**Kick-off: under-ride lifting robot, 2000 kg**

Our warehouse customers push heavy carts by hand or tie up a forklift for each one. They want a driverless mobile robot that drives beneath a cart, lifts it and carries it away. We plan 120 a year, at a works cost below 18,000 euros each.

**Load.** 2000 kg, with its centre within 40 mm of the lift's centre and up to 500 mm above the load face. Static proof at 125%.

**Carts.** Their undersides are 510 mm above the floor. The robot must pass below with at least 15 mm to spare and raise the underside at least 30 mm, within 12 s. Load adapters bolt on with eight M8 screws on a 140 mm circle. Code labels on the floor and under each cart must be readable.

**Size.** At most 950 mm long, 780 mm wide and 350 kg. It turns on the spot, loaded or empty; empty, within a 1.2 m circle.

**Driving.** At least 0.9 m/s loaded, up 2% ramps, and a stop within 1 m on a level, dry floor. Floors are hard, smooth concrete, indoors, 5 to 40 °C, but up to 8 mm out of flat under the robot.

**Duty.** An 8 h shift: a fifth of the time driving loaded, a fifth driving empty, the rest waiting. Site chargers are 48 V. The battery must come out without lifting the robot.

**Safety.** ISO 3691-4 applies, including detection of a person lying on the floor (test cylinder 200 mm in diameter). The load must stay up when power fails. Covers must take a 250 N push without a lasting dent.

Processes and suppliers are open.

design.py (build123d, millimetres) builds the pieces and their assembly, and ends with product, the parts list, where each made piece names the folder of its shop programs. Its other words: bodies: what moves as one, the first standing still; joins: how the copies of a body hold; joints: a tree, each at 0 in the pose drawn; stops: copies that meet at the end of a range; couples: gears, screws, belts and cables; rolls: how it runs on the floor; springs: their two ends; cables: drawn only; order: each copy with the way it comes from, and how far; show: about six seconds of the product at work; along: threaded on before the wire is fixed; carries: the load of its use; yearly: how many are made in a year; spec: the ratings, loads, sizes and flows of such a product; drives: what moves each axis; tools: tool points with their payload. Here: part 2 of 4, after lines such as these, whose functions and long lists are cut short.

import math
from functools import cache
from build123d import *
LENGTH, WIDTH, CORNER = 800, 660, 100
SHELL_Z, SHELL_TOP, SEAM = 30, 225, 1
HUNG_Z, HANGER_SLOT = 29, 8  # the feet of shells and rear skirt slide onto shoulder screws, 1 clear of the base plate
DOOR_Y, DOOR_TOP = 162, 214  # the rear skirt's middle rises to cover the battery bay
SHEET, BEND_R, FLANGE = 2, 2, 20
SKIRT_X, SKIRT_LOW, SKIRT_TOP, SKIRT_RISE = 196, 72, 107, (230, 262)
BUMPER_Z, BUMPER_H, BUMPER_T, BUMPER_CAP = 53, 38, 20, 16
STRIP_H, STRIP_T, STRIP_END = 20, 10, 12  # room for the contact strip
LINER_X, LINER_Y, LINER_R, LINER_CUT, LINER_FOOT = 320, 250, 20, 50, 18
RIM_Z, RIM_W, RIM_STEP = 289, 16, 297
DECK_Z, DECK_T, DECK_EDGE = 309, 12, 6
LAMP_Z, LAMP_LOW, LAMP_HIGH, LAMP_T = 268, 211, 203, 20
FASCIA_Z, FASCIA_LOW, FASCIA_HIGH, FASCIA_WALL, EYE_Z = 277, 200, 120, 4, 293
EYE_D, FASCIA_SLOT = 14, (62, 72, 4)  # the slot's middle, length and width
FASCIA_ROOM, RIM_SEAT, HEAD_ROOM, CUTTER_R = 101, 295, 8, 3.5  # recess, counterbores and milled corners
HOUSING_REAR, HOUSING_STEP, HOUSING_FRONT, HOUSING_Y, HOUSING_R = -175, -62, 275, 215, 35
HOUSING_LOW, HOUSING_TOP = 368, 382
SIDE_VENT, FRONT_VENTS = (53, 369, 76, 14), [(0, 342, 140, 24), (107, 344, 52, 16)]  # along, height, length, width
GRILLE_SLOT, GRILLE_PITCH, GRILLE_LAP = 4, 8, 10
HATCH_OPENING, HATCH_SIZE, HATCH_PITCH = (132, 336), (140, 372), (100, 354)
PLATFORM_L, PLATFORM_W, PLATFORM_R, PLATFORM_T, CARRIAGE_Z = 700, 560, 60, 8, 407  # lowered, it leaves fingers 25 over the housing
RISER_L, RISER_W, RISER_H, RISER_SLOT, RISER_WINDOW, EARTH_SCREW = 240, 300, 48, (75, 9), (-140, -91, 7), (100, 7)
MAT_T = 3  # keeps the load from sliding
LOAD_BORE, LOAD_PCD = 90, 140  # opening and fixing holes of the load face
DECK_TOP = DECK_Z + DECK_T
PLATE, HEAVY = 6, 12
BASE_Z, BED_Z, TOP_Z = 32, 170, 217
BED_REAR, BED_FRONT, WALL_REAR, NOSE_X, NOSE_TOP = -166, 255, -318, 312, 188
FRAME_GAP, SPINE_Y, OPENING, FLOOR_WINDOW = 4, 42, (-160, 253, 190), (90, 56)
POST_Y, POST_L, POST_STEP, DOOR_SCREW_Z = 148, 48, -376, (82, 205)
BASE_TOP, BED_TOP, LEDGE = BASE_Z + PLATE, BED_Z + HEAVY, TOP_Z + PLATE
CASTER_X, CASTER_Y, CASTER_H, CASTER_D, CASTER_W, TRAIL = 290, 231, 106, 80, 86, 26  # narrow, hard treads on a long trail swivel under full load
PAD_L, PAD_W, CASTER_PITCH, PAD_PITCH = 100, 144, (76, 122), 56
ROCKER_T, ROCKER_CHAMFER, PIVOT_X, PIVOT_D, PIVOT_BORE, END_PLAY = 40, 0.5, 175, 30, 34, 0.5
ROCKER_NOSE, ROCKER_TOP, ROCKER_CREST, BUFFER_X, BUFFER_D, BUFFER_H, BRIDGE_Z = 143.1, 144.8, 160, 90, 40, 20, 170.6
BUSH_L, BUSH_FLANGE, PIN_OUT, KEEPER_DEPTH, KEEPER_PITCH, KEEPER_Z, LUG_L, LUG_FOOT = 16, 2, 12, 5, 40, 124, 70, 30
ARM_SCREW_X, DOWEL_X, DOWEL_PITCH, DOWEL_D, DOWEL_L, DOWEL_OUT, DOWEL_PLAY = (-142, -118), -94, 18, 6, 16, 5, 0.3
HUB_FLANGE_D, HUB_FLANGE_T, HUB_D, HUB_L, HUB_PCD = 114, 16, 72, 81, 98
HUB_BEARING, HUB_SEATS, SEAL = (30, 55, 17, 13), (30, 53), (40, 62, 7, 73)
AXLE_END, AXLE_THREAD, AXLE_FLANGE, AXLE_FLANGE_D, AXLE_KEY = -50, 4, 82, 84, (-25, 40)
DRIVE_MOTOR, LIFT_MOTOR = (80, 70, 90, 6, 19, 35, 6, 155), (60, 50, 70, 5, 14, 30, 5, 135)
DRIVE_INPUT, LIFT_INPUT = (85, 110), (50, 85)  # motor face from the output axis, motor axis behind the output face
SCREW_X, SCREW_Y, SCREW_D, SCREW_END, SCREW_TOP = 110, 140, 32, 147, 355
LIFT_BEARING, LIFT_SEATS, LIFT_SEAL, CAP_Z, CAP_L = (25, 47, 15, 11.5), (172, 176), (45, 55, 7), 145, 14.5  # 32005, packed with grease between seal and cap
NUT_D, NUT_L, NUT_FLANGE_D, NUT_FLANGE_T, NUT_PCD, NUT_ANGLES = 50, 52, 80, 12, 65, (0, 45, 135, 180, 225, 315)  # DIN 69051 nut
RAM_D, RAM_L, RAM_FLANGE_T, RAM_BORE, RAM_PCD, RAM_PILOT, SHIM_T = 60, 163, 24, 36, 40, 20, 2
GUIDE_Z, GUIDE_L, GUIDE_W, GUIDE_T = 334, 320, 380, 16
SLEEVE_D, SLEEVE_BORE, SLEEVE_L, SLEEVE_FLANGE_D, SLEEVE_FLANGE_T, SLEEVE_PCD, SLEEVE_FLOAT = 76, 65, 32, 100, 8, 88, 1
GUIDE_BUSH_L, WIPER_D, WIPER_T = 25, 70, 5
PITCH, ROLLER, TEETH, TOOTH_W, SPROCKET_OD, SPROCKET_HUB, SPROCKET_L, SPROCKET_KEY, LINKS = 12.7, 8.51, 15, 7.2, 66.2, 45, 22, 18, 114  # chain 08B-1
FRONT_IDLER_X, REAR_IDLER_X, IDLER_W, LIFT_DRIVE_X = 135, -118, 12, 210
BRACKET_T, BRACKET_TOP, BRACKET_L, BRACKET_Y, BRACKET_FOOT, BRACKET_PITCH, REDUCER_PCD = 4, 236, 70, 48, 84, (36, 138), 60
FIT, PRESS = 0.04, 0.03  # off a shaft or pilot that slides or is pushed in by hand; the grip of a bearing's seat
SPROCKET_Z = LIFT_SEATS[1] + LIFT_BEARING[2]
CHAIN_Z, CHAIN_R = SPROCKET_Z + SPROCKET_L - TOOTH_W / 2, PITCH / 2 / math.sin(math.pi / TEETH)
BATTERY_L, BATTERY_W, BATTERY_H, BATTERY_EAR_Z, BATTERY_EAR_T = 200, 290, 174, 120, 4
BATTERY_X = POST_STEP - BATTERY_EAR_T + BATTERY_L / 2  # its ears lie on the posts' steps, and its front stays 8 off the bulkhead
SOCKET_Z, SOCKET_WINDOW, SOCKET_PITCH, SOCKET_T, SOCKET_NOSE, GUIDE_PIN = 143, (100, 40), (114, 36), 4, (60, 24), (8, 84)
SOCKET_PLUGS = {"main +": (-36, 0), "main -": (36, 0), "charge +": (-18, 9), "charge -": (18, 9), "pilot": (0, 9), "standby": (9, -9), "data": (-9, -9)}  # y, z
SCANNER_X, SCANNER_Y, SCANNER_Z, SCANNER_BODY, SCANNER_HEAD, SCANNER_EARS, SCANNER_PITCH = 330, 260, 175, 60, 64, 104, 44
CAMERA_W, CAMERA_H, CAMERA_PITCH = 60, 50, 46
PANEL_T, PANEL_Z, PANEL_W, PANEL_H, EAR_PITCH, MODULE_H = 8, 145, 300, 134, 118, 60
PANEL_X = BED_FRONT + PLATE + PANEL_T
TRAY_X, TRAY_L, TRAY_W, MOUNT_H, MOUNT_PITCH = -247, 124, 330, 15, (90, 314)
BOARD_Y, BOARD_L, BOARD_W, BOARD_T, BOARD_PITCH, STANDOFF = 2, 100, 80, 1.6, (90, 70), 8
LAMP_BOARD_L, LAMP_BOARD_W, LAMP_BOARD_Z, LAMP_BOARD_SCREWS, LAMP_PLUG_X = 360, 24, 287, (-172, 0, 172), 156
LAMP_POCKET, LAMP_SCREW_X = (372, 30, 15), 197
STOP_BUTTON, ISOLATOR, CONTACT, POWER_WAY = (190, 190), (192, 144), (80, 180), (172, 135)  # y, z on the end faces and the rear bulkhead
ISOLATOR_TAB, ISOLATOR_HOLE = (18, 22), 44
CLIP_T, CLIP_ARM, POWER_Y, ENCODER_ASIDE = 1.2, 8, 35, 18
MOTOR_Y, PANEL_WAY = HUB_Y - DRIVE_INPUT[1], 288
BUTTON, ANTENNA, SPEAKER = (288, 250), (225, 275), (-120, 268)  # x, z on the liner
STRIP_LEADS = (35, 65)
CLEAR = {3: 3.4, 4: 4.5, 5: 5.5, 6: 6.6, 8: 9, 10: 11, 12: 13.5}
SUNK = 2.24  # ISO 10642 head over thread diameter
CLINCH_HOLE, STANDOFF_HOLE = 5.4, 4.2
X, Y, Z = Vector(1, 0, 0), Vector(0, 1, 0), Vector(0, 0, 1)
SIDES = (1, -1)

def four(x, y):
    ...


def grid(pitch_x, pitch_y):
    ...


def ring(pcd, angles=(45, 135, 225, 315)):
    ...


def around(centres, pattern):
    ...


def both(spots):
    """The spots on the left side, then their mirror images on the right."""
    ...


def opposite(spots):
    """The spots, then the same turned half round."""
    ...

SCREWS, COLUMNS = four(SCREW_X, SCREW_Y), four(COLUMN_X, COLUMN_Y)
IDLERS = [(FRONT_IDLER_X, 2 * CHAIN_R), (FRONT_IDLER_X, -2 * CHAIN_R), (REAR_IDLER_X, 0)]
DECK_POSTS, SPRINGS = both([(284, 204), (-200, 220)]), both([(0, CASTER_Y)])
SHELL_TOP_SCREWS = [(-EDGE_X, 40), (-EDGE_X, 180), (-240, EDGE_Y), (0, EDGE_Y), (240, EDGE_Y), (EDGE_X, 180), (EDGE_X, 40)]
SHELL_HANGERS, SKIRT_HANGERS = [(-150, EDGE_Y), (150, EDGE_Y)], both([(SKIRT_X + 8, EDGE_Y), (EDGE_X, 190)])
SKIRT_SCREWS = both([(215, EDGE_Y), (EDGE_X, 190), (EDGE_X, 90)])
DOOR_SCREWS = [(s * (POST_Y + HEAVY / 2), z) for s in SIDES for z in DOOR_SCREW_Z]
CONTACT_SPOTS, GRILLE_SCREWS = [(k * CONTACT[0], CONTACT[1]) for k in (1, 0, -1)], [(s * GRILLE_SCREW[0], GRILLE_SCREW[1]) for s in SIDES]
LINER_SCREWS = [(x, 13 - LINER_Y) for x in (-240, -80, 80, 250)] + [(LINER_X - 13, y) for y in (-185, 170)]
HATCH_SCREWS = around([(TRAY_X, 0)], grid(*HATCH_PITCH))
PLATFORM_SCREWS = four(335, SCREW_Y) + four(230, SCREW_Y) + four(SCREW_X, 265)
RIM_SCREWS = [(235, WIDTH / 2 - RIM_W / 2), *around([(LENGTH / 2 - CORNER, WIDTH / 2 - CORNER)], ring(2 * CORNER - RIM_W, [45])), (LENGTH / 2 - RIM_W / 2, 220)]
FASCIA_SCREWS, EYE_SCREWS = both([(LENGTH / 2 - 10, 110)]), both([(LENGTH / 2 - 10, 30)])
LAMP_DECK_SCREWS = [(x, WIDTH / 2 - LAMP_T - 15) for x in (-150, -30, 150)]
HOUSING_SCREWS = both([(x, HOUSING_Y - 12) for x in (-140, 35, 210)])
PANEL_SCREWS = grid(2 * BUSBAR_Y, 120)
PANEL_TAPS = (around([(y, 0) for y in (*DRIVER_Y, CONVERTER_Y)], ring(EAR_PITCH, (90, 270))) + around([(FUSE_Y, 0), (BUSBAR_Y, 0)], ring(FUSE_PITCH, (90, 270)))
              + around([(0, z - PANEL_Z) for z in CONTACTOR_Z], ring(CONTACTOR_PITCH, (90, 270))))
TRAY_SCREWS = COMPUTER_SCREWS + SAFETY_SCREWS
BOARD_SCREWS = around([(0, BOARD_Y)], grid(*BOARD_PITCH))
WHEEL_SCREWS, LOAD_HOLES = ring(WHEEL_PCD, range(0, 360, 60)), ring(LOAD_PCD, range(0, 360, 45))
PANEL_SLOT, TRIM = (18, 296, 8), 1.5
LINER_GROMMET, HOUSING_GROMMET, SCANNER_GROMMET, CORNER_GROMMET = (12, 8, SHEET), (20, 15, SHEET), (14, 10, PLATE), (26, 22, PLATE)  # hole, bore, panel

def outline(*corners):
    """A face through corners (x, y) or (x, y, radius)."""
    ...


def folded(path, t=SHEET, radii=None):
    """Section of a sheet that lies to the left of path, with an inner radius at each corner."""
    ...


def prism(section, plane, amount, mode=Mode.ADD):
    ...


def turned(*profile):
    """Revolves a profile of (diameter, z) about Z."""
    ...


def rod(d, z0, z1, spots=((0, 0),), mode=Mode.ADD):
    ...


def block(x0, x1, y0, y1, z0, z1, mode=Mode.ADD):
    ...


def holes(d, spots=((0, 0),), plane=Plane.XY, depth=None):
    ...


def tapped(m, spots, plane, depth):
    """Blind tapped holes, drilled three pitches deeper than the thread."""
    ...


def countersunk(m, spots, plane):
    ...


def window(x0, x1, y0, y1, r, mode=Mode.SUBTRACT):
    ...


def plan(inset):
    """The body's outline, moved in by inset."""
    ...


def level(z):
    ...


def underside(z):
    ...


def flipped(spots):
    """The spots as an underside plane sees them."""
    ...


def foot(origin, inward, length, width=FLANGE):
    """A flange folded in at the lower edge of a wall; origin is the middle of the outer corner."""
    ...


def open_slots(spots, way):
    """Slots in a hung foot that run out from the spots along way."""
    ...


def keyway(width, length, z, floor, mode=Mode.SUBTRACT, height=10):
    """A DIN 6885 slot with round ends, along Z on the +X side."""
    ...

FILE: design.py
def make_carriage():
    edge, beam = 30, 35
    bays_x = [(-PLATFORM_L / 2 + edge, -SCREW_X - beam), (-SCREW_X + beam, SCREW_X - beam), (SCREW_X + beam, PLATFORM_L / 2 - edge)]
    bays_y = [(-PLATFORM_W / 2 + edge, -SCREW_Y - beam), (-SCREW_Y + beam, SCREW_Y - beam), (SCREW_Y + beam, PLATFORM_W / 2 - edge)]
    with BuildPart() as p:
        with BuildSketch():
            RectangleRounded(PLATFORM_L, PLATFORM_W, PLATFORM_R)
            for xs in bays_x:
                for ys in bays_y:
                    window(*xs, *ys, PLATFORM_R - edge)
        extrude(amount=HEAVY)
        holes(RAM_PILOT, SCREWS)
        countersunk(8, around(SCREWS, ring(RAM_PCD)), level(HEAVY))
        holes(8, PLATFORM_SCREWS)
    return p.part


# ---------------------------------------------------------------- platform and riser
def make_platform():
    with BuildPart() as p:
        with BuildSketch():
            RectangleRounded(PLATFORM_L, PLATFORM_W, PLATFORM_R)
        extrude(amount=PLATFORM_T)
        countersunk(8, PLATFORM_SCREWS, level(PLATFORM_T))
        holes(20)
        holes(CLEAR[4], grid(CAMERA_PITCH, CAMERA_PITCH))
    return p.part


def riser_plate(half):
    """A wall of the riser, with the slot in its lower edge."""
    slot, height = RISER_SLOT
    return outline((-half, 0), (-slot, 0), (-slot, height, 4), (slot, height, 4), (slot, 0), (half, 0), (half, RISER_H), (-half, RISER_H))


def make_riser_end():
    near, far, web = RISER_WINDOW
    with BuildPart() as p:
        with BuildSketch():
            add(riser_plate(RISER_W / 2))
            window(near, far, web, RISER_H - web, 4)
        extrude(amount=HEAVY)
    return p.part


def make_riser_side():
    with BuildPart() as p:
        with BuildSketch():
            add(riser_plate(RISER_L / 2 - HEAVY))
        extrude(amount=PLATFORM_T)
        holes(4, [(-EARTH_SCREW[0], EARTH_SCREW[1])])  # for a cart's earthing strap
    return p.part


def make_riser_top():
    with BuildPart() as p:
        with BuildSketch():
            RectangleRounded(RISER_L, RISER_W, 3)
        extrude(amount=PLATFORM_T)
        holes(LOAD_BORE)
        holes(8, LOAD_HOLES)
    return p.part


def make_load_mat():
    with BuildPart() as p:
        with BuildSketch():
            RectangleRounded(RISER_L - 2, RISER_W - 2, 6)
        extrude(amount=MAT_T)
        holes(LOAD_BORE)
        holes(10, LOAD_HOLES)
    return p.part


# ---------------------------------------------------------------- covers
END_FACE = Plane((-LENGTH / 2, 0, 0), Y, X)
FRONT_FACE = Plane.YZ.offset(LENGTH / 2)
BEND_TOP = BEND_R + SHEET


def door_outline(gap=0):
    """The cover of the battery bay"""
    y, top = DOOR_Y + gap, DOOR_TOP + gap
    return outline((-y, BUMPER_Z), (y, BUMPER_Z), (y, top, 5 + gap), (-y, top, 5 + gap))


def shell(side):
    """One half of the white body, cut back over the skirts."""
    half, tab = LENGTH / 2, SKIRT_X - SEAM
    elevation = outline((-half - 1, SHELL_TOP), (-half - 1, SKIRT_LOW + SEAM), (-tab, SKIRT_LOW + SEAM), (-tab, HUNG_Z + BEND_TOP), (tab, HUNG_Z + BEND_TOP), (tab, SKIRT_LOW + SEAM),
                        (SKIRT_RISE[0] - SEAM / 2, SKIRT_LOW + SEAM), (SKIRT_RISE[1] - SEAM / 2, SKIRT_TOP + SEAM), (half + 1, SKIRT_TOP + SEAM), (half + 1, SHELL_TOP))
    path = [(side * half, side * SEAM / 2), (side * half, side * WIDTH / 2), (-side * half, side * WIDTH / 2), (-side * half, side * SEAM / 2)]
    with BuildPart() as p:
        prism(folded(path, radii=[CORNER - SHEET] * 2), level(SHELL_Z), SHELL_TOP - SHELL_Z)
        prism(elevation, Plane.XZ.offset(-WIDTH), 2 * WIDTH, Mode.INTERSECT)
        prism(door_outline(SEAM), END_FACE, 2 * SHEET, Mode.SUBTRACT)
        foot((0, side * WIDTH / 2, HUNG_Z), -side * Y, 2 * tab)
        open_slots([(x, side * y) for x, y in SHELL_HANGERS], -side * Y)
        holes(16.2, [(side * STOP_BUTTON[0], STOP_BUTTON[1])], END_FACE if side > 0 else FRONT_FACE, 5)
        holes(ISOLATOR_HOLE, [(side * ISOLATOR[0], ISOLATOR[1])], END_FACE, 5)  # fingers reach the knob of the isolator or the brake release
    return p.part


def make_left_shell():
    return shell(1)


def make_right_shell():
    return shell(-1)


def make_shell_ring():
    """Welded into the shell's upper edge and ground flush."""
    with BuildPart() as p:
        with BuildSketch():
            add(plan(SHEET))
            add(plan(SHEET + FLANGE), mode=Mode.SUBTRACT)
            with Locations((0, SEAM / 2)):
                Rectangle(LENGTH, WIDTH, align=(Align.CENTER, Align.MIN), mode=Mode.INTERSECT)
        extrude(amount=SHEET)
        holes(CLEAR[4], SHELL_TOP_SCREWS)
    return p.part


def skirt(low, upper_edge):
    """Carries the bumpers round one end."""
    half, straight = LENGTH / 2, LENGTH / 2 - CORNER - 6
    path = [(SKIRT_X, -WIDTH / 2), (half, -WIDTH / 2), (half, WIDTH / 2), (SKIRT_X, WIDTH / 2)]
    with BuildPart() as p:
        prism(folded(path, radii=[CORNER - SHEET] * 2), level(low), SKIRT_TOP)
        prism(outline((SKIRT_X, low + BEND_TOP), (half + 1, low + BEND_TOP), *upper_edge, (SKIRT_X, SKIRT_LOW)), Plane.XZ.offset(-WIDTH), 2 * WIDTH, Mode.INTERSECT)
        foot((half, 0, low), -X, WIDTH - 2 * CORNER - 12)
        for side in SIDES:
            foot(((SKIRT_X + straight) / 2, side * WIDTH / 2, low), -side * Y, straight - SKIRT_X)
    return p.part


STRIP_HOLES = [(y, BUMPER_Z) for y in (STRIP_LEADS[0], -STRIP_LEADS[0], -STRIP_LEADS[1])]


def make_front_skirt():
    with BuildPart() as p:
        add(skirt(SHELL_Z, [(LENGTH / 2 + 1, SKIRT_TOP), (SKIRT_RISE[1], SKIRT_TOP), (SKIRT_RISE[0], SKIRT_LOW)]))
        holes(CLEAR[5], SKIRT_SCREWS)
        holes(6, STRIP_HOLES, FRONT_FACE, 5)
    return p.part


def make_rear_skirt():
    """Comes off after four screws from behind, and lays the battery bay open."""
    with BuildPart() as p:
        add(skirt(HUNG_Z, [(LENGTH / 2 + 1, SKIRT_LOW)]))
        prism(door_outline(), FRONT_FACE, -SHEET)
        open_slots(SKIRT_HANGERS, -X)
        holes(6, STRIP_HOLES, FRONT_FACE, 5)
        holes(CLEAR[5], DOOR_SCREWS, FRONT_FACE, 5)
        holes(16.3, CONTACT_SPOTS, FRONT_FACE, 5)
    return p.part


def corner_band(t, height, short):
    """A band on the body's corner, about the corner's centre, that stops short of both ends."""
    path = [(SKIRT_X + short - LENGTH / 2 + CORNER, CORNER), (CORNER, CORNER), (CORNER, CORNER - WIDTH / 2 + SEAM / 2 + short)]
    with BuildPart() as p:
        prism(folded(path, t, [CORNER]), level(-height / 2), height)
    return p.part


def bumper_body():
    with BuildPart() as p:
        add(corner_band(BUMPER_T, BUMPER_H, 0))
        fillet([e for e in p.edges() if abs(abs(e.center().Z) - BUMPER_H / 2) < 0.01 and
                (abs(max(e.center().X, e.center().Y) - CORNER - BUMPER_T) < 0.01 or e.geom_type == GeomType.CIRCLE and e.radius > CORNER + 1)], 14)
        end = p.faces().sort_by(Axis.X)[0]
        seam = Plane.YZ.offset(end.center().X + BUMPER_CAP)
        fillet([e for e in end.edges() if e.center().Y > CORNER + 1], 4)
        with BuildSketch(seam):  # the seam of the end cap
            with Locations((CORNER, 0)):
                Rectangle(2 * BUMPER_T + 2, BUMPER_H + 2)
                RectangleRounded(2 * (BUMPER_T - SEAM), BUMPER_H - 2 * SEAM, 14 - SEAM, mode=Mode.SUBTRACT)
        extrude(amount=SEAM, mode=Mode.SUBTRACT)
    return p.part


def bumper_groove():
    """Its ends lie at 45 degrees, the way the mould's slide draws."""
    near, far = SKIRT_X + STRIP_END - LENGTH / 2 + CORNER, CORNER - WIDTH / 2 + STRIP_END
    with BuildPart() as p:
        prism(outline((near + STRIP_T, CORNER + STRIP_T), (CORNER + STRIP_T, CORNER + STRIP_T, CORNER + STRIP_T), (CORNER + STRIP_T, far + STRIP_T),
                      (CORNER - 150, far - 150), (near - 150, CORNER - 150)), level(-STRIP_H / 2), STRIP_H)
    return p.part


def make_bumper():
    with BuildPart() as p:
        add(bumper_body())
        add(bumper_groove(), mode=Mode.SUBTRACT)
    return p.part


def liner():
    """Half of the slot's inner wall; its ends turn in to free the scanners' view."""
    cut = LINER_CUT / 2 - 1
    path = [(LINER_CUT - LINER_X - cut, cut - LINER_Y), (LINER_CUT - LINER_X, -LINER_Y), (LINER_X, -LINER_Y), (LINER_X, LINER_Y - LINER_CUT), (LINER_X - cut, LINER_Y - LINER_CUT + cut)]
    with BuildPart() as p:
        prism(folded(path, radii=[BEND_R, LINER_R - SHEET, BEND_R]), level(LEDGE + BEND_TOP), DECK_Z - 1 - LEDGE - BEND_TOP)
        foot((10, -LINER_Y, LEDGE), Y, 530, LINER_FOOT + 2)
        foot((LINER_X, -15, LEDGE), -X, 400, LINER_FOOT + 2)
        holes(CLEAR[4], LINER_SCREWS)
        holes(12.3, [BUTTON], Plane.XZ.offset(LINER_Y), 5)
        holes(LINER_GROMMET[0], [(-LAMP_PLUG_X, LAMP_BOARD_Z)], Plane.XZ.offset(LINER_Y), 5)  # lamp lead
        holes(LINER_GROMMET[0], [(0, EYE_Z)], Plane.YZ.offset(LINER_X), 5)  # camera lead
    return p.part


def make_front_liner():
    return liner()


def make_rear_liner():
    with BuildPart() as p:
        add(liner())
        holes(6.7, [(s * ANTENNA[0], ANTENNA[1]) for s in SIDES], Plane.XZ.offset(LINER_Y), 5)
        holes(30.3, [(-SPEAKER[0], SPEAKER[1])], Plane.XZ.offset(LINER_Y), 5)
    return p.part


DECK_TAPS, DECK_THREAD = opposite(both(RIM_SCREWS) + FASCIA_SCREWS + LAMP_DECK_SCREWS), 7


def make_deck():
    with BuildPart() as p:
        with BuildSketch():
            add(plan(0))
        extrude(amount=DECK_T)
        fillet(p.edges().group_by(Axis.Z)[-1], DECK_EDGE)
        with BuildSketch():
            window(-GUIDE_L / 2 - 4, OPENING[1], -GUIDE_W / 2 - 4, GUIDE_W / 2 + 4, 20, Mode.ADD)
            with Locations((TRAY_X, 0)):
                RectangleRounded(*HATCH_OPENING, 6)
        extrude(amount=DECK_T, mode=Mode.SUBTRACT)
        countersunk(8, DECK_POSTS, level(DECK_T))
        holes(CLEAR[4], HOUSING_SCREWS)
        tapped(4, flipped(DECK_TAPS), underside(0), DECK_THREAD)
        tapped(4, HATCH_SCREWS, level(DECK_T), DECK_THREAD)
    return p.part


def make_hatch():
    """Over the controller tray."""
    with BuildPart() as p:
        with BuildSketch():
            RectangleRounded(*HATCH_SIZE, 10)
        extrude(amount=SHEET)
        holes(CLEAR[4], grid(*HATCH_PITCH))
    return p.part


def lamp_outline(gap=0):
    return outline((-LAMP_LOW - gap, LAMP_Z), (LAMP_LOW + gap, LAMP_Z), (LAMP_LOW + gap, RIM_Z), (LAMP_HIGH + gap, DECK_Z), (-LAMP_HIGH - gap, DECK_Z), (-LAMP_LOW - gap, RIM_Z))


def fascia_edge(gap=0):
    return [(FASCIA_LOW + gap, RIM_Z), (FASCIA_LOW - 8 + gap, RIM_STEP + gap), (FASCIA_HIGH + 6 + gap, RIM_STEP + gap), (FASCIA_HIGH + gap, DECK_Z)]


def fascia_outline(gap=0):
    tip, knee, root, top = fascia_edge(gap)
    half = [(FASCIA_LOW - 14 + gap, FASCIA_Z), tip, knee, root if gap else (*root, CUTTER_R), top]
    return outline(*half, *[(-c[0], *c[1:]) for c in half[::-1]])


def make_left_rim():
    with BuildPart() as p:
        prism(folded([(LENGTH / 2, FASCIA_HIGH), (LENGTH / 2, WIDTH / 2), (LAMP_HIGH, WIDTH / 2)], RIM_W, [CORNER - RIM_W]), level(RIM_Z), DECK_Z - RIM_Z)
        prism(lamp_outline(SEAM / 2), Plane.XZ, -WIDTH, Mode.SUBTRACT)
        prism(fascia_outline(SEAM / 2), Plane.YZ, LENGTH, Mode.SUBTRACT)
        holes(CLEAR[4], RIM_SCREWS, level(DECK_Z))
        holes(HEAD_ROOM, RIM_SCREWS, level(RIM_Z), RIM_SEAT - RIM_Z)
    return p.part


def make_right_rim():
    with BuildPart() as p:
        add(mirror(make_left_rim(), Plane.XZ, mode=Mode.PRIVATE))
    return p.part


def fascia_recess():
    """Room for the obstacle camera."""
    shelf = FASCIA_Z + FASCIA_WALL
    return outline((-FASCIA_ROOM, shelf, CUTTER_R), (FASCIA_ROOM, shelf, CUTTER_R), (FASCIA_ROOM, DECK_Z + 8, CUTTER_R), (-FASCIA_ROOM, DECK_Z + 8, CUTTER_R))


def make_fascia():
    with BuildPart() as p:
        prism(fascia_outline(), FRONT_FACE, -RIM_W)
        prism(fascia_recess(), FRONT_FACE.offset(-FASCIA_WALL), -RIM_W, Mode.SUBTRACT)
        holes(EYE_D, [(0, EYE_Z)], FRONT_FACE)
        with BuildSketch(FRONT_FACE):
            with Locations(*[(s * FASCIA_SLOT[0], RIM_STEP) for s in SIDES]):
                SlotOverall(*FASCIA_SLOT[1:])
        extrude(amount=-FASCIA_WALL, mode=Mode.SUBTRACT)
        holes(CLEAR[4], FASCIA_SCREWS + EYE_SCREWS)
        holes(HEAD_ROOM, FASCIA_SCREWS, level(FASCIA_Z), RIM_SEAT - FASCIA_Z)
    return p.part


LENS_SCREWS, LENS_THREAD = [(s * LAMP_SCREW_X, LAMP_BOARD_Z) for s in SIDES], 12


def make_lamp_lens():
    with BuildPart() as p:
        prism(lamp_outline(), Plane.XY, LAMP_T)
        with BuildSketch():
            with Locations((0, LAMP_BOARD_Z + 1)):
                RectangleRounded(*LAMP_POCKET[:2], 6)
        extrude(amount=LAMP_POCKET[2], mode=Mode.SUBTRACT)
        tapped(4, flipped(LENS_SCREWS), underside(0), LENS_THREAD)
    return p.part


def make_lamp_bracket():
    back = WIDTH / 2 - LAMP_T
    wall = Plane.XZ.offset(-back)
    with BuildPart() as p:
        prism(folded([(back, LAMP_Z + 1), (back, DECK_Z), (back - 24, DECK_Z)]), Plane.YZ.offset(-LAMP_HIGH - 2), 2 * LAMP_HIGH + 4)
        holes(CLEAR[4], LAMP_DECK_SCREWS)
        holes(CLEAR[4], LENS_SCREWS, wall, 5)
        holes(STANDOFF_HOLE, [(x, LAMP_BOARD_Z) for x in LAMP_BOARD_SCREWS], wall, 5)
        holes(16, [(LAMP_PLUG_X, LAMP_BOARD_Z)], wall, 5)
    return p.part


def housing_roof():
    return [(HOUSING_REAR, HOUSING_LOW - SHEET), (HOUSING_STEP + SHEET, HOUSING_LOW - SHEET), (HOUSING_STEP + SHEET, HOUSING_TOP - SHEET), (HOUSING_FRONT, HOUSING_TOP - SHEET)]


def make_housing_wall():
    """One band, butt-welded at the rear."""
    low, roof, rear, front = DECK_TOP + BEND_TOP, housing_roof(), HOUSING_REAR + 20, HOUSING_FRONT - HOUSING_R - 10
    path = [(HOUSING_REAR, -SEAM / 4), (HOUSING_REAR, -HOUSING_Y), (HOUSING_FRONT, -HOUSING_Y), (HOUSING_FRONT, HOUSING_Y), (HOUSING_REAR, HOUSING_Y), (HOUSING_REAR, SEAM / 4)]
    with BuildPart() as p:
        prism(folded(path, radii=[BEND_R, HOUSING_R - SHEET, HOUSING_R - SHEET, BEND_R]), level(DECK_TOP), HOUSING_TOP)
        prism(outline((HOUSING_REAR - 1, DECK_TOP), (rear - SHEET, DECK_TOP), (rear - SHEET, low + SHEET), (rear, low + SHEET), (rear, low),
                      (front, low), (front, low + SHEET), (front + SHEET, low + SHEET), (front + SHEET, DECK_TOP), (HOUSING_FRONT + 1, DECK_TOP),
                      (HOUSING_FRONT + 1, roof[3][1]), (*roof[2], BEND_R), (*roof[1], BEND_TOP), (HOUSING_REAR - 1, roof[0][1])), Plane.XZ.offset(-WIDTH), 2 * WIDTH, Mode.INTERSECT)
        for side in SIDES:
            foot(((rear + front) / 2, side * HOUSING_Y, DECK_TOP), -side * Y, front - rear)
        holes(CLINCH_HOLE, HOUSING_SCREWS)
        with BuildSketch(Plane.XZ):
            with Locations(SIDE_VENT[:2]):
                RectangleRounded(*SIDE_VENT[2:], 5)
        extrude(amount=WIDTH, both=True, mode=Mode.SUBTRACT)
        with BuildSketch(Plane.YZ):
            for y, z, length, width in FRONT_VENTS:
                with Locations((y, z)):
                    RectangleRounded(length, width, 5)
        extrude(amount=LENGTH, mode=Mode.SUBTRACT)
        holes(CLEAR[4], GRILLE_SCREWS, Plane.YZ.offset(HOUSING_FRONT), 5)
    return p.part


def make_housing_top():
    with BuildPart() as p:
        prism(folded(housing_roof()), Plane.XZ.offset(-HOUSING_Y), 2 * HOUSING_Y)
        prism(outline((HOUSING_REAR, -HOUSING_Y, BEND_TOP), (HOUSING_FRONT, -HOUSING_Y, HOUSING_R), (HOUSING_FRONT, HOUSING_Y, HOUSING_R), (HOUSING_REAR, HOUSING_Y, BEND_TOP)),
              level(DECK_TOP), HOUSING_TOP, Mode.INTERSECT)
        holes(RAM_D + 4, SCREWS)
        holes(HOUSING_GROMMET[0])
    return p.part


def grille(vents, nuts=()):
    """Lies behind the vents to keep fingers from the chain."""
    ends = [along + s * (length / 2 + GRILLE_LAP) for along, z, length, width in vents for s in SIDES] + [along + s * 7 for along, z in nuts for s in SIDES]
    edges = [z + s * (width / 2 + 3.5) for along, z, length, width in vents for s in SIDES] + [z - 7 for along, z in nuts]
    with BuildPart() as p:
        with BuildSketch():
            window(min(ends), max(ends), min(edges), max(edges), 3, Mode.ADD)
            for along, z, length, width in vents:
                with Locations((along, z)), GridLocations(GRILLE_PITCH, 0, length // GRILLE_PITCH, 1):
                    SlotOverall(width, GRILLE_SLOT, rotation=90, mode=Mode.SUBTRACT)
        extrude(amount=SHEET)
        if nuts:
            holes(CLINCH_HOLE, nuts)
    return p.part


def make_front_grille():
    return grille(FRONT_VENTS, GRILLE_SCREWS)


def make_side_grille():
    return grille([SIDE_VENT])


# ---------------------------------------------------------------- carriers and boards
def make_scanner_bracket():
    h, leg, ear = TOP_Z - SCANNER_Z, SCANNER_BODY / 2 + 8, SCANNER_EARS / 2 + 8
    with BuildPart() as p:
        prism(folded([(-ear, h - SHEET), (-leg - SHEET, h - SHEET), (-leg - SHEET, -SHEET), (leg + SHEET, -SHEET), (leg + SHEET, h - SHEET), (ear, h - SHEET)]), Plane.YZ.offset(-SCANNER_BODY / 2), SCANNER_BODY)
        holes(CLEAR[4], grid(SCANNER_PITCH, SCANNER_PITCH))
        holes(CLINCH_HOLE, ring(SCANNER_EARS, (90, 270)))
    return p.part


def make_drive_plate():
    """Leads the drives' heat into the frame."""
    with BuildPart() as p:
        with BuildSketch():
            RectangleRounded(PANEL_W, PANEL_H, 4)
        extrude(amount=PANEL_T)
        holes(CLEAR[6], PANEL_SCREWS)
        holes(4, PANEL_TAPS)
    return p.part


def make_controller_tray():
    with BuildPart() as p:
        prism(folded([(-TRAY_L / 2, 13), (-TRAY_L / 2, 0), (TRAY_L / 2, 0), (TRAY_L / 2, 13)]), Plane.XZ.offset(-TRAY_W / 2), TRAY_W)
        holes(CLEAR[4], grid(*MOUNT_PITCH) + TRAY_SCREWS)
        holes(STANDOFF_HOLE, BOARD_SCREWS)
    return p.part


def make_interface_board():
    with BuildPart() as p:
        with BuildSketch():
            Rectangle(BOARD_L, BOARD_W)
        extrude(amount=BOARD_T)
        holes(3.2, grid(*BOARD_PITCH))
    return p.part


def make_lamp_board():
    with BuildPart() as p:
        with BuildSketch():
            Rectangle(LAMP_BOARD_L, LAMP_BOARD_W)
        extrude(amount=BOARD_T)
        holes(3.2, [(x, 0) for x in LAMP_BOARD_SCREWS])
    return p.part


# ---------------------------------------------------------------- standard parts
CAP_HEAD = {4: 7, 5: 8.5, 6: 10, 8: 13, 10: 16, 12: 18}
WASHER_T, TAB_WASHER_T, AXLE_NUT_H, SCREW_NUT_H = 1.6, 1.25, 7, 9
BUTTON_HEAD = {3: 5.7, 4: 7.6, 5: 9.5}
KEY_SIZE = {"ISO4762": {4: 3, 5: 4, 6: 5, 8: 6, 10: 8, 12: 10}, "ISO7380": {3: 2, 4: 2.5, 5: 3}, "ISO10642": {4: 2.5, 6: 4, 8: 5}, "ISO4026": {6: 3}}

def hexagon(across, z0, z1, mode=Mode.ADD):
    with BuildSketch() as s:
        RegularPolygon(across / 2, 6, major_radius=False)
    prism(s.sketch, level(z0), z1 - z0, mode)


@cache
def make_screw(standard, m, length):
    shank = [(0, -length), (0.8 * m, -length), (m, 0.1 * m - length)]
    if standard == "ISO4762":
        top, head = m, [(m, 0), (CAP_HEAD[m], 0), (CAP_HEAD[m], 0.9 * m), (0.9 * CAP_HEAD[m], m)]
    elif standard == "ISO7380":
        top, head = 0.55 * m, [(m, 0), (BUTTON_HEAD[m], 0), (BUTTON_HEAD[m], 0.55 * m, 0.45 * m)]
    elif standard == "ISO10642":
        top, head = 0, [(m, (1 - SUNK) * m / 2), (SUNK * m, 0)]
    else:
        top, head = 0, [(m, 0)]
    with BuildPart() as p:
        turned(*shank, *head, (0, top))
        hexagon(KEY_SIZE[standard][m], top - 0.42 * m, top, Mode.SUBTRACT)
    return p.part


def make_bracket_bolt():
    """ISO 4017 M8 x 16."""
    with BuildPart() as p:
        turned((0, -16), (6.8, -16), (8, -15.4), (8, 0), (0, 0))
        hexagon(13, 0, 5.3)
    return p.part


def make_hanger_screw():
    """DIN 923 M5 x 4."""
    with BuildPart() as p:
        turned((0, -7), (4, -7), (5, -6.5), (5, 0), (7, 0), (7, 4), (11, 4), (11, 6.7, 0.8), (0, 6.7))
        block(-0.6, 0.6, -6, 6, 5.4, 7, Mode.SUBTRACT)
    return p.part


def make_grease_nipple():
    """DIN 71412 A, M6."""
    with BuildPart() as p:
        turned((0, -5.5), (4.8, -5.5), (6, -4.9), (6, 3), (4.9, 4.4), (4.9, 5.8), (6.5, 6.8), (6.5, 7.9), (3.2, 10.5), (0, 10.5))
        hexagon(7, 0, 3)
        rod(2.5, -5.5, 3, mode=Mode.SUBTRACT)
    return p.part


def tube(*profile):
    with BuildPart() as p:
        turned(*profile)
    return p.part


def sleeve(bore, outside, z0, z1):
    return tube((bore, z0), (outside, z0), (outside, z1), (bore, z1))


def make_nylon_nut(m, across, body, height):
    with BuildPart() as p:
        hexagon(across, 0, body)
        turned((0, body), (0.94 * across, body), (0.8 * across, height), (0, height))
        holes(m)
    return p.part


def make_washer():
    return sleeve(8.4, 16, 0, WASHER_T)


def make_clinch_nut():
    return tube((4, -0.9), (CLINCH_HOLE, -0.9), (CLINCH_HOLE, 0), (7.9, 0), (7.9, 2), (4, 2))


def make_standoff():
    return sleeve(3, STANDOFF_HOLE, 0, STANDOFF)


def raceway(outside, z):
    return outside - 10.6 + 2 * z * math.tan(math.radians(16))


def make_bearing_cup(bore, outside, width, cup):
    return tube((raceway(outside, 0), 0), (outside, 0, 0.6), (outside, cup), (raceway(outside, cup), cup))


def make_bearing_cone(bore, outside, width, cup):
    """Inner ring and rollers of a tapered roller bearing."""
    return tube((bore, 0), (bore + 6, 0), (bore + 6, 1.5), (raceway(outside, 1.5) - 0.08, 1.5), (raceway(outside, cup) - 0.08, cup), (bore + 11, cup + 1), (bore + 11, width), (bore, width, 0.6))


def make_lock_nut(bore, outside, height):
    with BuildPart() as p:
        turned((bore, 0), (bore + 8, 0), (outside, 1.5), (outside, height), (bore, height))
        with PolarLocations(outside / 2, 4):
            Box(4, 5, 20, mode=Mode.SUBTRACT)
    return p.part


def make_tab_washer():
    """MB 6; one outer tab is driven into a slot of the nut, drawn flat here"""
    with BuildPart() as p:
        with BuildSketch():
            Circle(19)
            with PolarLocations(21, 13):
                Rectangle(7, 4.5)
            Circle(15.05, mode=Mode.SUBTRACT)
            with Locations((14.5, 0)):
                Rectangle(4, 5)
        extrude(amount=TAB_WASHER_T)
    return p.part


def make_shaft_seal(d, outside, w):
    return tube((d, 0), (outside, 0), (outside, w), (outside - 3, w), (outside - 3, 2), (d + 4, 2), (d + 4, w - 1), (d + 1, w - 1), (d, w - 2), (d + 2, 2), (d, 1))


def make_grease_cap():
    d = LIFT_BEARING[1]
    return tube((0, 0), (d, 0, 4), (d, CAP_L), (d - 2, CAP_L), (d - 2, 1, 3), (0, 1))


def make_ram_wiper():
    return tube((RAM_D + 4, 0), (WIPER_D, 0), (WIPER_D, WIPER_T), (RAM_D, WIPER_T), (RAM_D, WIPER_T - 1), (RAM_D + 4, 2))


def make_pivot_bush(length):
    tip = BUSH_FLANGE - length
    return tube((PIVOT_D, tip), (PIVOT_BORE - 0.7, tip), (PIVOT_BORE, tip + 1), (PIVOT_BORE, 0), (42, 0), (42, BUSH_FLANGE), (PIVOT_D, BUSH_FLANGE))


def make_arm_dowel():
    lead = DOWEL_D / 10
    return tube((0, 0), (DOWEL_D - 2 * lead, 0), (DOWEL_D, lead), (DOWEL_D, DOWEL_L - lead), (DOWEL_D - 2 * lead, DOWEL_L), (0, DOWEL_L))


def make_guide_bush():
    return tube((RAM_D, 0), (SLEEVE_BORE - 0.7, 0), (SLEEVE_BORE, 1), (SLEEVE_BORE, GUIDE_BUSH_L), (RAM_D, GUIDE_BUSH_L))


def make_key(length):
    with BuildPart() as p:
        keyway(8, length, 0, 0, Mode.ADD, 7)
    return p.part


def make_rocker_buffer():
    return tube((0, -15), (8, -15), (8, 0), (BUFFER_D, 0), (BUFFER_D, BUFFER_H), (0, BUFFER_H))


def make_tray_mount():
    return tube((0, -10), (4, -10), (4, 0), (15, 0), (15, MOUNT_H), (4, MOUNT_H), (4, MOUNT_H + 10), (0, MOUNT_H + 10))


def make_grommet(hole, bore, panel):
    return tube((bore, -1.5), (hole + 3, -1.5, 1), (hole + 3, 0), (hole, 0), (hole, panel), (hole + 3, panel), (hole + 3, panel + 1.5, 1), (bore, panel + 1.5))


def make_edge_trim():
    rounded = lambda more: RectangleRounded(PANEL_SLOT[0] + 2 * more, PANEL_SLOT[1] + 2 * more, PANEL_SLOT[2] + more)
    with BuildPart() as p:
        for z, height, lip in ((-TRIM, TRIM, TRIM), (0, PLATE, 0), (PLATE, TRIM, TRIM)):
            with BuildSketch(level(z)):
                rounded(lip)
            extrude(amount=height)
        with BuildSketch():
            rounded(-TRIM)
        extrude(amount=PLATE + TRIM, both=True, mode=Mode.SUBTRACT)
    return p.part


def make_cable_clip(d):
    """A P-clip, drawn closed; the cable runs along Y."""
    r = d / 2 + CLIP_T
    with BuildPart() as p:
        with BuildSketch(Plane.XZ):
            Rectangle(d / 2 + CLIP_ARM + 5, 2 * CLIP_T, align=Align.MIN)
            with Locations((0, r)):
                Circle(r)
                Circle(d / 2, mode=Mode.SUBTRACT)
        extrude(amount=5, both=True)
        holes(4.4, [(d / 2 + CLIP_ARM, 0)])
    return p.part


def make_caster_plate():
    with BuildPart() as p:
        with BuildSketch(level(CASTER_H - 8)):
            RectangleRounded(PAD_L, PAD_W, 10)
        extrude(amount=8)
        rod(84, CASTER_H - 16, CASTER_H - 8)
        holes(40.1, plane=level(CASTER_H - 16), depth=12)
        holes(CLEAR[8], grid(*CASTER_PITCH))
    return p.part


def make_caster_fork():
    crown, axle = CASTER_H - 24, CASTER_D / 2
    with BuildPart() as p:
        rod(84, crown, CASTER_H - 16.05)
        rod(40, crown, CASTER_H - 5)
        prism(outline((-30, crown), (TRAIL + 20, crown), (TRAIL + 20, axle - 20, 19), (TRAIL - 20, axle - 20, 19)), Plane.XZ.offset(-7), 14)
        holes(20.1, [(TRAIL, axle)], Plane.XZ)
    return p.part


def make_caster_wheels():
    """Each wheel turns by itself on ball bearings; drawn as one with their axle"""
    out = CASTER_W / 2
    half = [(20, 7.2), (34, 7.2), (34, 8), (CASTER_D, 8, 3), (CASTER_D, out, 3), (58, out), (56, out - 3), (28, out - 3), (28, out), (0, out)]
    return tube(*half, *[(c[0], -c[1], *c[2:]) for c in half[::-1]])


def plug(d, plane, length=8):
    """A keyed socket that stands on a face."""
    with BuildSketch() as s:
        Circle(d / 2)
        with Locations((0, d / 2)):
            Rectangle(d / 4, d / 6)
    prism(s.sketch, plane, length)


ROTOR = (16, 80)  # from the motor's face


def motor_case(flange, spigot, pcd, m, shaft, shaft_l, key, length):
    """Servo motor with brake and encoder; its face is at z = 0."""
    corner = pcd / 2 / math.sqrt(2)
    with BuildPart() as p:
        with BuildSketch():
            RectangleRounded(flange, flange, 4)
        extrude(amount=40 - length)
        with Locations(*[(x, y, -8 - length / 2) for x, y in four(corner + 10, corner + 10)]):
            Box(2 * m + 20, 2 * m + 20, length, mode=Mode.SUBTRACT)
        turned((0, -length), (flange - 14, -length, 4), (flange - 14, 40 - length), (0, 40 - length))
        rod(spigot - FIT, 0, 3)
        holes(shaft + 0.1, depth=ROTOR[0])
        rod(flange / 2 + 1, -ROTOR[0], -ROTOR[1], mode=Mode.SUBTRACT)
        holes(CLEAR[m], ring(pcd))
    return p.part


TERMINAL_BOX = (50, -80, -110)  # under the wheel motor: its plugs' distance from the axis, and its two ends
LIFT_PLUGS = {"brake": (10, 42, -45), "power": (18, 42, -75), "encoder": (13, 35, -115)}  # under the lift motor: diameter, reach from the axis, station


def make_drive_motor_case():
    out, near, far = TERMINAL_BOX
    with BuildPart() as p:
        add(motor_case(*DRIVE_MOTOR))
        block(-25, 25, DRIVE_MOTOR[0] / 2 - 15, out + 10, near, far)
        plug(18, Plane((0, out, far), X, -Z))  # power
        plug(13, Plane((ENCODER_ASIDE, out, far), X, -Z))
        plug(10, Plane((0, out, near), X, Z))  # brake
    return p.part


def make_lift_motor_case():
    with BuildPart() as p:
        add(motor_case(*LIFT_MOTOR))
        for d, reach, station in LIFT_PLUGS.values():
            plug(d, Plane((0, reach - 14, station), X, Y), 14)
    return p.part


def make_motor_shaft(flange, spigot, pcd, m, shaft, shaft_l, key, length):
    with BuildPart() as p:
        turned((0, -ROTOR[0] - 1), (shaft, -ROTOR[0] - 1), (shaft, shaft_l - 1), (shaft - 2, shaft_l), (0, shaft_l))
        rod(flange / 2, -ROTOR[0] - 0.05, 0.05 - ROTOR[1])
        keyway(key, shaft_l - 10, shaft_l / 2 + 2, shaft / 2 - 3, Mode.ADD, 5)
    return p.part


DRIVE_CARRIER, LIFT_CARRIER = (56, 68), (20, 32)  # the planet carriers, from the output face; the wheel's lies behind the axle's bore


def reducer_case(side, gear, head, pilot, core, pcd, m, thread, inlet, motor, carrier):
    """Right-angle planetary reducer: the output face is at z = 0, the motor lies along +X."""
    reach, depth = inlet
    face = Plane((reach, 0, -depth), Y, X)
    with BuildPart() as p:
        with BuildSketch():
            RectangleRounded(side, side, 8)
        extrude(amount=-thread - 1)
        rod(gear, 0, -depth)
        rod(pilot - FIT, 0, 3)
        with BuildSketch(level(-depth)):
            RectangleRounded(head, head, 6)
        extrude(amount=motor[0] / 2, both=True)
        with BuildSketch(face):
            RectangleRounded(motor[0], motor[0], 4)
        extrude(amount=-14)
        with BuildSketch(face):
            Circle(motor[0] / 2 - 3)
        extrude(amount=-reach)
        holes(core + 0.1, depth=depth + 16)
        rod(core + 21, -carrier[0], -carrier[1], mode=Mode.SUBTRACT)
        holes(motor[4] + 10.1, plane=face, depth=reach)
        holes(motor[4] + 19, plane=face.offset(-15), depth=5)
        holes(motor[1], plane=face, depth=4)
        holes(motor[3], ring(motor[2]), face, 13)
        holes(m, ring(pcd), depth=thread)
    return p.part


def make_drive_reducer_case():
    return reducer_case(90, 88, 84, HUB_BEARING[1], 40, HUB_PCD, 8, 17, DRIVE_INPUT, DRIVE_MOTOR, DRIVE_CARRIER)


def make_lift_reducer_case():
    return reducer_case(BRACKET_L, 68, 62, 40, 28, REDUCER_PCD, 5, 11, LIFT_INPUT, LIFT_MOTOR, LIFT_CARRIER)


def make_reducer_input(motor, length):
    shaft, shaft_l, key = motor[4:7]
    with BuildPart() as p:
        rod(shaft + 10, 4.5, length)
        rod(shaft + 18, 15.05, 19.95)
        holes(shaft + 0.02, depth=shaft_l + 0.5)
        block(0, shaft / 2 + 2.3, -key / 2, key / 2, 0, shaft_l + 0.5, Mode.SUBTRACT)
    return p.part


def make_drive_reducer_output():
    with BuildPart() as p:
        rod(40, -DRIVE_INPUT[1] - 15, 3)
        rod(60, -DRIVE_CARRIER[0] - 0.05, 0.05 - DRIVE_CARRIER[1])
        holes(25, depth=2 - AXLE_END)
        block(0, 15.8, -4, 4, AXLE_END - 2, 3, Mode.SUBTRACT)
    return p.part


def make_lift_reducer_output():
    length = BRACKET_TOP - SPROCKET_Z
    with BuildPart() as p:
        turned((0, -LIFT_INPUT[1] - 15), (28, -LIFT_INPUT[1] - 15), (28, length - SPROCKET_L), (20, length - SPROCKET_L), (20, length - 1), (18, length), (0, length))
        rod(48, -LIFT_CARRIER[0] - 0.05, 0.05 - LIFT_CARRIER[1])
        keyway(6, SPROCKET_KEY, length - SPROCKET_L / 2, 6.5, Mode.ADD, 6)
    return p.part


SCREW_SHOULDER = SPROCKET_Z + SPROCKET_L


def make_ball_screw():
    """Its shoulder is at z = 0, and the thread lies along -Z."""
    journal, thread = SCREW_SHOULDER - SCREW_END, SCREW_TOP - SCREW_SHOULDER
    with BuildPart() as p:
        turned((0, -thread), (SCREW_D - 3, -thread), (SCREW_D, 1.5 - thread), (SCREW_D, 0), (25, 0), (25, journal - 1), (23, journal), (0, journal))
        keyway(8, SPROCKET_KEY, SPROCKET_L / 2, 8.5)
    return p.part


def make_ball_nut():
    with BuildPart() as p:
        turned((SCREW_D + 0.4, -NUT_FLANGE_T), (NUT_FLANGE_D, -NUT_FLANGE_T), (NUT_FLANGE_D, 0), (NUT_D - 0.02, 0), (NUT_D - 0.02, NUT_L - NUT_FLANGE_T - 1),
               (NUT_D - 2, NUT_L - NUT_FLANGE_T), (SCREW_D + 0.4, NUT_L - NUT_FLANGE_T))
        Box(NUT_FLANGE_D, 62, 2 * NUT_L, mode=Mode.INTERSECT)
        holes(CLEAR[8], ring(NUT_PCD, NUT_ANGLES))
    return p.part


def sprocket_teeth():
    """ISO 606 teeth, with a gap on +X."""
    seat, flank, turn = 0.515 * ROLLER, 0.12 * ROLLER * (TEETH + 2), 70 - 45 / TEETH
    way = Vector(-1, 0).rotate(Axis.Z, -turn)
    end, centre = Vector(CHAIN_R, 0) + way * seat, Vector(CHAIN_R, 0) + way * (seat + flank)
    on, tip = [centre - way.rotate(Axis.Z, a) * flank for a in (9, 18)]
    low = lambda v: Vector(v.X, -v.Y)
    with BuildSketch() as gap:
        with BuildLine():
            ThreePointArc(end, (CHAIN_R - seat, 0), low(end))
            ThreePointArc(low(end), low(on), low(tip))
            Polyline(low(tip), low(tip) + X * 3, tip + X * 3, tip)
            ThreePointArc(tip, on, end)
        make_face()
    with BuildSketch() as teeth:
        Circle(SPROCKET_OD / 2)
        with PolarLocations(0, TEETH):
            add(gap.sketch, mode=Mode.SUBTRACT)
    prism(teeth.sketch, level(-TOOTH_W / 2), TOOTH_W)


def make_sprocket(bore, key, key_top, set_screw=False):
    with BuildPart() as p:
        sprocket_teeth()
        rod(SPROCKET_HUB, 0, SPROCKET_L - TOOTH_W / 2)
        holes(bore)
        block(0, key_top, -key / 2, key / 2, -TOOTH_W, SPROCKET_L, Mode.SUBTRACT)
        if set_screw:
            holes(6, plane=Plane((0, SPROCKET_HUB / 2, SPROCKET_L / 2), X, Y), depth=SPROCKET_HUB / 2)
    return p.part


def make_idler_sprocket():
    with BuildPart() as p:
        sprocket_teeth()
        rod(38, 1 - IDLER_W / 2, IDLER_W / 2 - 1)
        holes(22.06)
    return p.part


def make_idler_ring():
    return sleeve(10.2, 22, -IDLER_W / 2, IDLER_W / 2)


def chain_run(drive_x):
    """The chain's arcs and straights, counter-clockwise; lengths are in pitches."""
    wheels = [(Vector(c), sense) for c, sense in ((SCREWS[1], 1), (IDLERS[1], -1), ((drive_x, 0), 1), (IDLERS[0], -1), (SCREWS[0], 1), (SCREWS[2], 1), (IDLERS[2], -1), (SCREWS[3], 1))]
    spans = []
    for (a, p), (b, q) in zip(wheels, wheels[1:] + wheels[:1]):
        lean = math.asin((p - q) * CHAIN_R / (b - a).length)
        spans.append((math.degrees(math.atan2((b - a).Y, (b - a).X) + lean), (b - a).length * math.cos(lean) / PITCH))
    return [(centre, sense, before - 90 * sense, (sense * (after - before)) % 360 * TEETH / 360, after, straight)
            for (centre, sense), (before, _), (after, straight) in zip(wheels, spans[-1:] + spans, spans)]


def tensioned():
    """Where the gearmotor stands in its slots when the chain is taut."""
    near, far = LIFT_DRIVE_X - 30, LIFT_DRIVE_X + 30
    for _ in range(30):
        x = (near + far) / 2
        near, far = (x, far) if sum(run[3] + run[5] for run in chain_run(x)) < LINKS else (near, x)
    return x


def laid_chain():
    """The pins' places, and for each sprocket the way in which a tooth gap points."""
    pins, gaps, s = [], {}, 0
    for centre, sense, start, wrap, heading, straight in chain_run(DRIVE_X):
        spoke = lambda pitches: X.rotate(Axis.Z, start + sense * pitches * 360 / TEETH)
        gaps[round(centre.X), round(centre.Y)] = spoke(s)
        while s < wrap + straight - 1e-4:
            pins.append(centre + spoke(min(s, wrap)) * CHAIN_R + X.rotate(Axis.Z, heading) * max(s - wrap, 0) * PITCH)
            s += 1
        s -= wrap + straight
    return pins, gaps


DRIVE_X = tensioned()
CHAIN_PINS, TOOTH_GAPS = laid_chain()


def make_chain():
    links = [Location((a + b) / 2, (0, 0, math.degrees(math.atan2((b - a).Y, (b - a).X)))) for a, b in zip(CHAIN_PINS, CHAIN_PINS[1:] + CHAIN_PINS[:1])]
    with BuildPart() as p:
        with BuildSketch():
            with Locations(*CHAIN_PINS):
                Circle(ROLLER / 2)
        extrude(amount=3.9, both=True)
        for plates, z, height in ((links[::2], 3.9, 11.8), (links[1::2], 5.6, 10.9)):
            with BuildSketch(level(z), level(-z - 1.7)):
                with Locations(*plates):
                    SlotCenterToCenter(PITCH, height)
            extrude(amount=1.7)
    return p.part


def make_limit_switch():
    return tube((0, -29), (7, -29), (8, -27), (8, 16), (0, 16))


def make_panel_nut(bore, across, height):
    with BuildPart() as p:
        hexagon(across, -SHEET - height, -SHEET)
        holes(bore)
    return p.part


def make_stop_button_body():
    return tube((0, -9.5), (16, -9.5), (16, 0), (20, 0), (20, 4), (13, 4), (13, 3), (0, 3))


def make_stop_button_head():
    """Stands out no further than the bumpers."""
    return tube((0, 3), (13, 3), (13, 8.5), (29, 8.5, 1.5), (29, 20, 6), (0, 20))


STOP_DEPTH, ISOLATOR_DEPTH = 28, 51  # behind the panel's face


def make_stop_button_contacts():
    with BuildPart() as p:
        block(-10, 10, -10, 10, -STOP_DEPTH, -6.5)
        holes(16, plane=level(-6.5), depth=3)
    return p.part


def make_isolator():
    with BuildPart() as p:
        turned((0, -17), (22, -17), (22, 0), (36, 0), (36, 6, 2), (0, 6))
        block(-4, 4, -17, 17, 6, 18)
    return p.part


def make_isolator_contacts():
    with BuildPart() as p:
        block(-23, 23, -16, 16, -ISOLATOR_DEPTH, -12.5)  # lies flat, clear of the rear pad's swing
        holes(22, plane=level(-12.5), depth=4.5)
    return p.part


def make_charging_contact():
    with BuildPart() as p:
        with BuildSketch():
            RectangleRounded(60, 36, 6)
        extrude(amount=4)
        block(-24, 24, -12, 12, 4, 7)
        rod(16, -14, 0)
    return p.part


def make_push_button():
    return tube((0, -18), (10, -18), (10, -12), (12, -12), (12, 0), (14, 0), (13, 1.5), (9, 1.5), (9, 1.8), (0, 1.8))


def make_speaker():
    with BuildPart() as p:
        turned((0, -24), (30, -24), (30, 0), (38, 0), (38, 6, 2), (0, 6))
        holes(3, [(0, 0), *ring(18, range(0, 360, 45))], level(6), 2)
    return p.part


def make_antenna():
    return tube((0, -10), (6.35, -10), (6.35, 0), (10, 0), (9, 42, 3), (0, 42))


def make_contact_strip():
    return corner_band(STRIP_T - 0.5, STRIP_H - 4, STRIP_END + STRIP_T + 2)


def socket_nose(plane, play=0):
    """The contact body and the two guide pins, which lead the pack onto it."""
    with BuildSketch() as body:
        RectangleRounded(SOCKET_NOSE[0] + play, SOCKET_NOSE[1] + play, 4)
    with BuildSketch() as pins:
        with Locations(*ring(GUIDE_PIN[1], (0, 180))):
            Circle((GUIDE_PIN[0] + play) / 2)
    for shape, length in ((body, 18), (pins, 26)):
        prism(shape.sketch, plane, length + 5 * play, Mode.SUBTRACT if play else Mode.ADD)


def make_battery_socket():
    """Its insert floats 1 each way in the flange."""
    width, height = SOCKET_WINDOW
    with BuildPart() as p:
        with BuildSketch():
            RectangleRounded(width + 24, height + 12, 4)
        extrude(amount=SOCKET_T)
        with BuildSketch():
            RectangleRounded(width - 4, height - 4, 4)
        extrude(amount=-20)
        socket_nose(Plane.XY)
        for name, (y, z) in SOCKET_PLUGS.items():
            plug(16 if "main" in name else 10, Plane((y, -z, -20), X, -Z))
        holes(CLEAR[4], grid(*SOCKET_PITCH))
    return p.part


BATTERY_SCREWS = [(s * (POST_Y + HEAVY / 2), BATTERY_EAR_Z) for s in SIDES]


def make_battery():
    """Slides in from behind, by its grip, and plugs itself in."""
    back, ear = -BATTERY_L / 2, BATTERY_EAR_Z - BASE_TOP
    with BuildPart() as p:
        with BuildSketch():
            RectangleRounded(BATTERY_L, BATTERY_W, 3)
        extrude(amount=BATTERY_H)
        block(back, back + BATTERY_EAR_T, -POST_Y - HEAVY + 0.5, POST_Y + HEAVY - 0.5, ear - 15, ear + 15)
        holes(7, [(y, z - BASE_TOP) for y, z in BATTERY_SCREWS], Plane.YZ.offset(back), 2 * BATTERY_EAR_T)
        block(back, back + 25, -55, 55, ear - 15, ear + 15, Mode.SUBTRACT)
        block(back + 6, back + 25, -55, 55, ear, ear + 35, Mode.SUBTRACT)
        socket_nose(Plane((BED_REAR - PLATE - BATTERY_X, 0, SOCKET_Z - BASE_TOP), Y, -X), 0.2)
    return p.part


def make_scanner():
    with BuildPart() as p:
        with BuildSketch():
            RectangleRounded(SCANNER_BODY, SCANNER_BODY, 5)
        extrude(amount=40)
        turned((0, 40), (SCANNER_HEAD, 40), (SCANNER_HEAD, 52), (SCANNER_HEAD - 8, 52), (SCANNER_HEAD - 2, 90), (SCANNER_HEAD, 90), (SCANNER_HEAD, 110, 5), (0, 110))
        plug(12, Plane((-SCANNER_BODY / 2, 17, 20), Y, -X), 6)
        holes(4, grid(SCANNER_PITCH, SCANNER_PITCH), depth=8)
    return p.part


def make_code_camera():
    with BuildPart() as p:
        with BuildSketch():
            RectangleRounded(CAMERA_W, CAMERA_W, 6)
        extrude(amount=CAMERA_H - 6)
        rod(22, 0, CAMERA_H)
        rod(6, 0, CAMERA_H - 4, ring(42, range(0, 360, 60)))  # red lamps round the lens
        plug(12, underside(0))
        holes(4, grid(CAMERA_PITCH, CAMERA_PITCH), depth=10)
    return p.part


def make_obstacle_camera():
    front, floor = LENGTH / 2 - FASCIA_WALL, FASCIA_Z + FASCIA_WALL
    with BuildPart() as p:
        block(front - 25, front, -45, 45, floor, floor + 25)
        with BuildSketch(Plane((front, 0, EYE_Z), Y, X)):
            Circle(6.5)
        extrude(amount=FASCIA_WALL)
        plug(10, Plane((front - 25, 0, EYE_Z), Y, -X))
        holes(4, EYE_SCREWS, level(floor), 8)
    return p.part


def make_module(width, pitch, height, plugs, signals=()):
    """A unit on two ears, with plugs (x, y) on its face and signal plugs (x, distance from the top plate's slot) at its upper end."""
    with BuildPart() as p:
        block(-width / 2, width / 2, -pitch / 2 - 5, pitch / 2 + 5, 0, 3)
        block(-width / 2, width / 2, 6 - pitch / 2, pitch / 2 - 6, 3, height)
        for x, y in plugs:
            plug(13, Plane((x, y, height), X, Z))
        for x, off in signals:
            plug(9, Plane((x, pitch / 2 - 6, PANEL_WAY + off - PANEL_X), X, Y))
        holes(CLEAR[4], ring(pitch, (90, 270)))
    return p.part
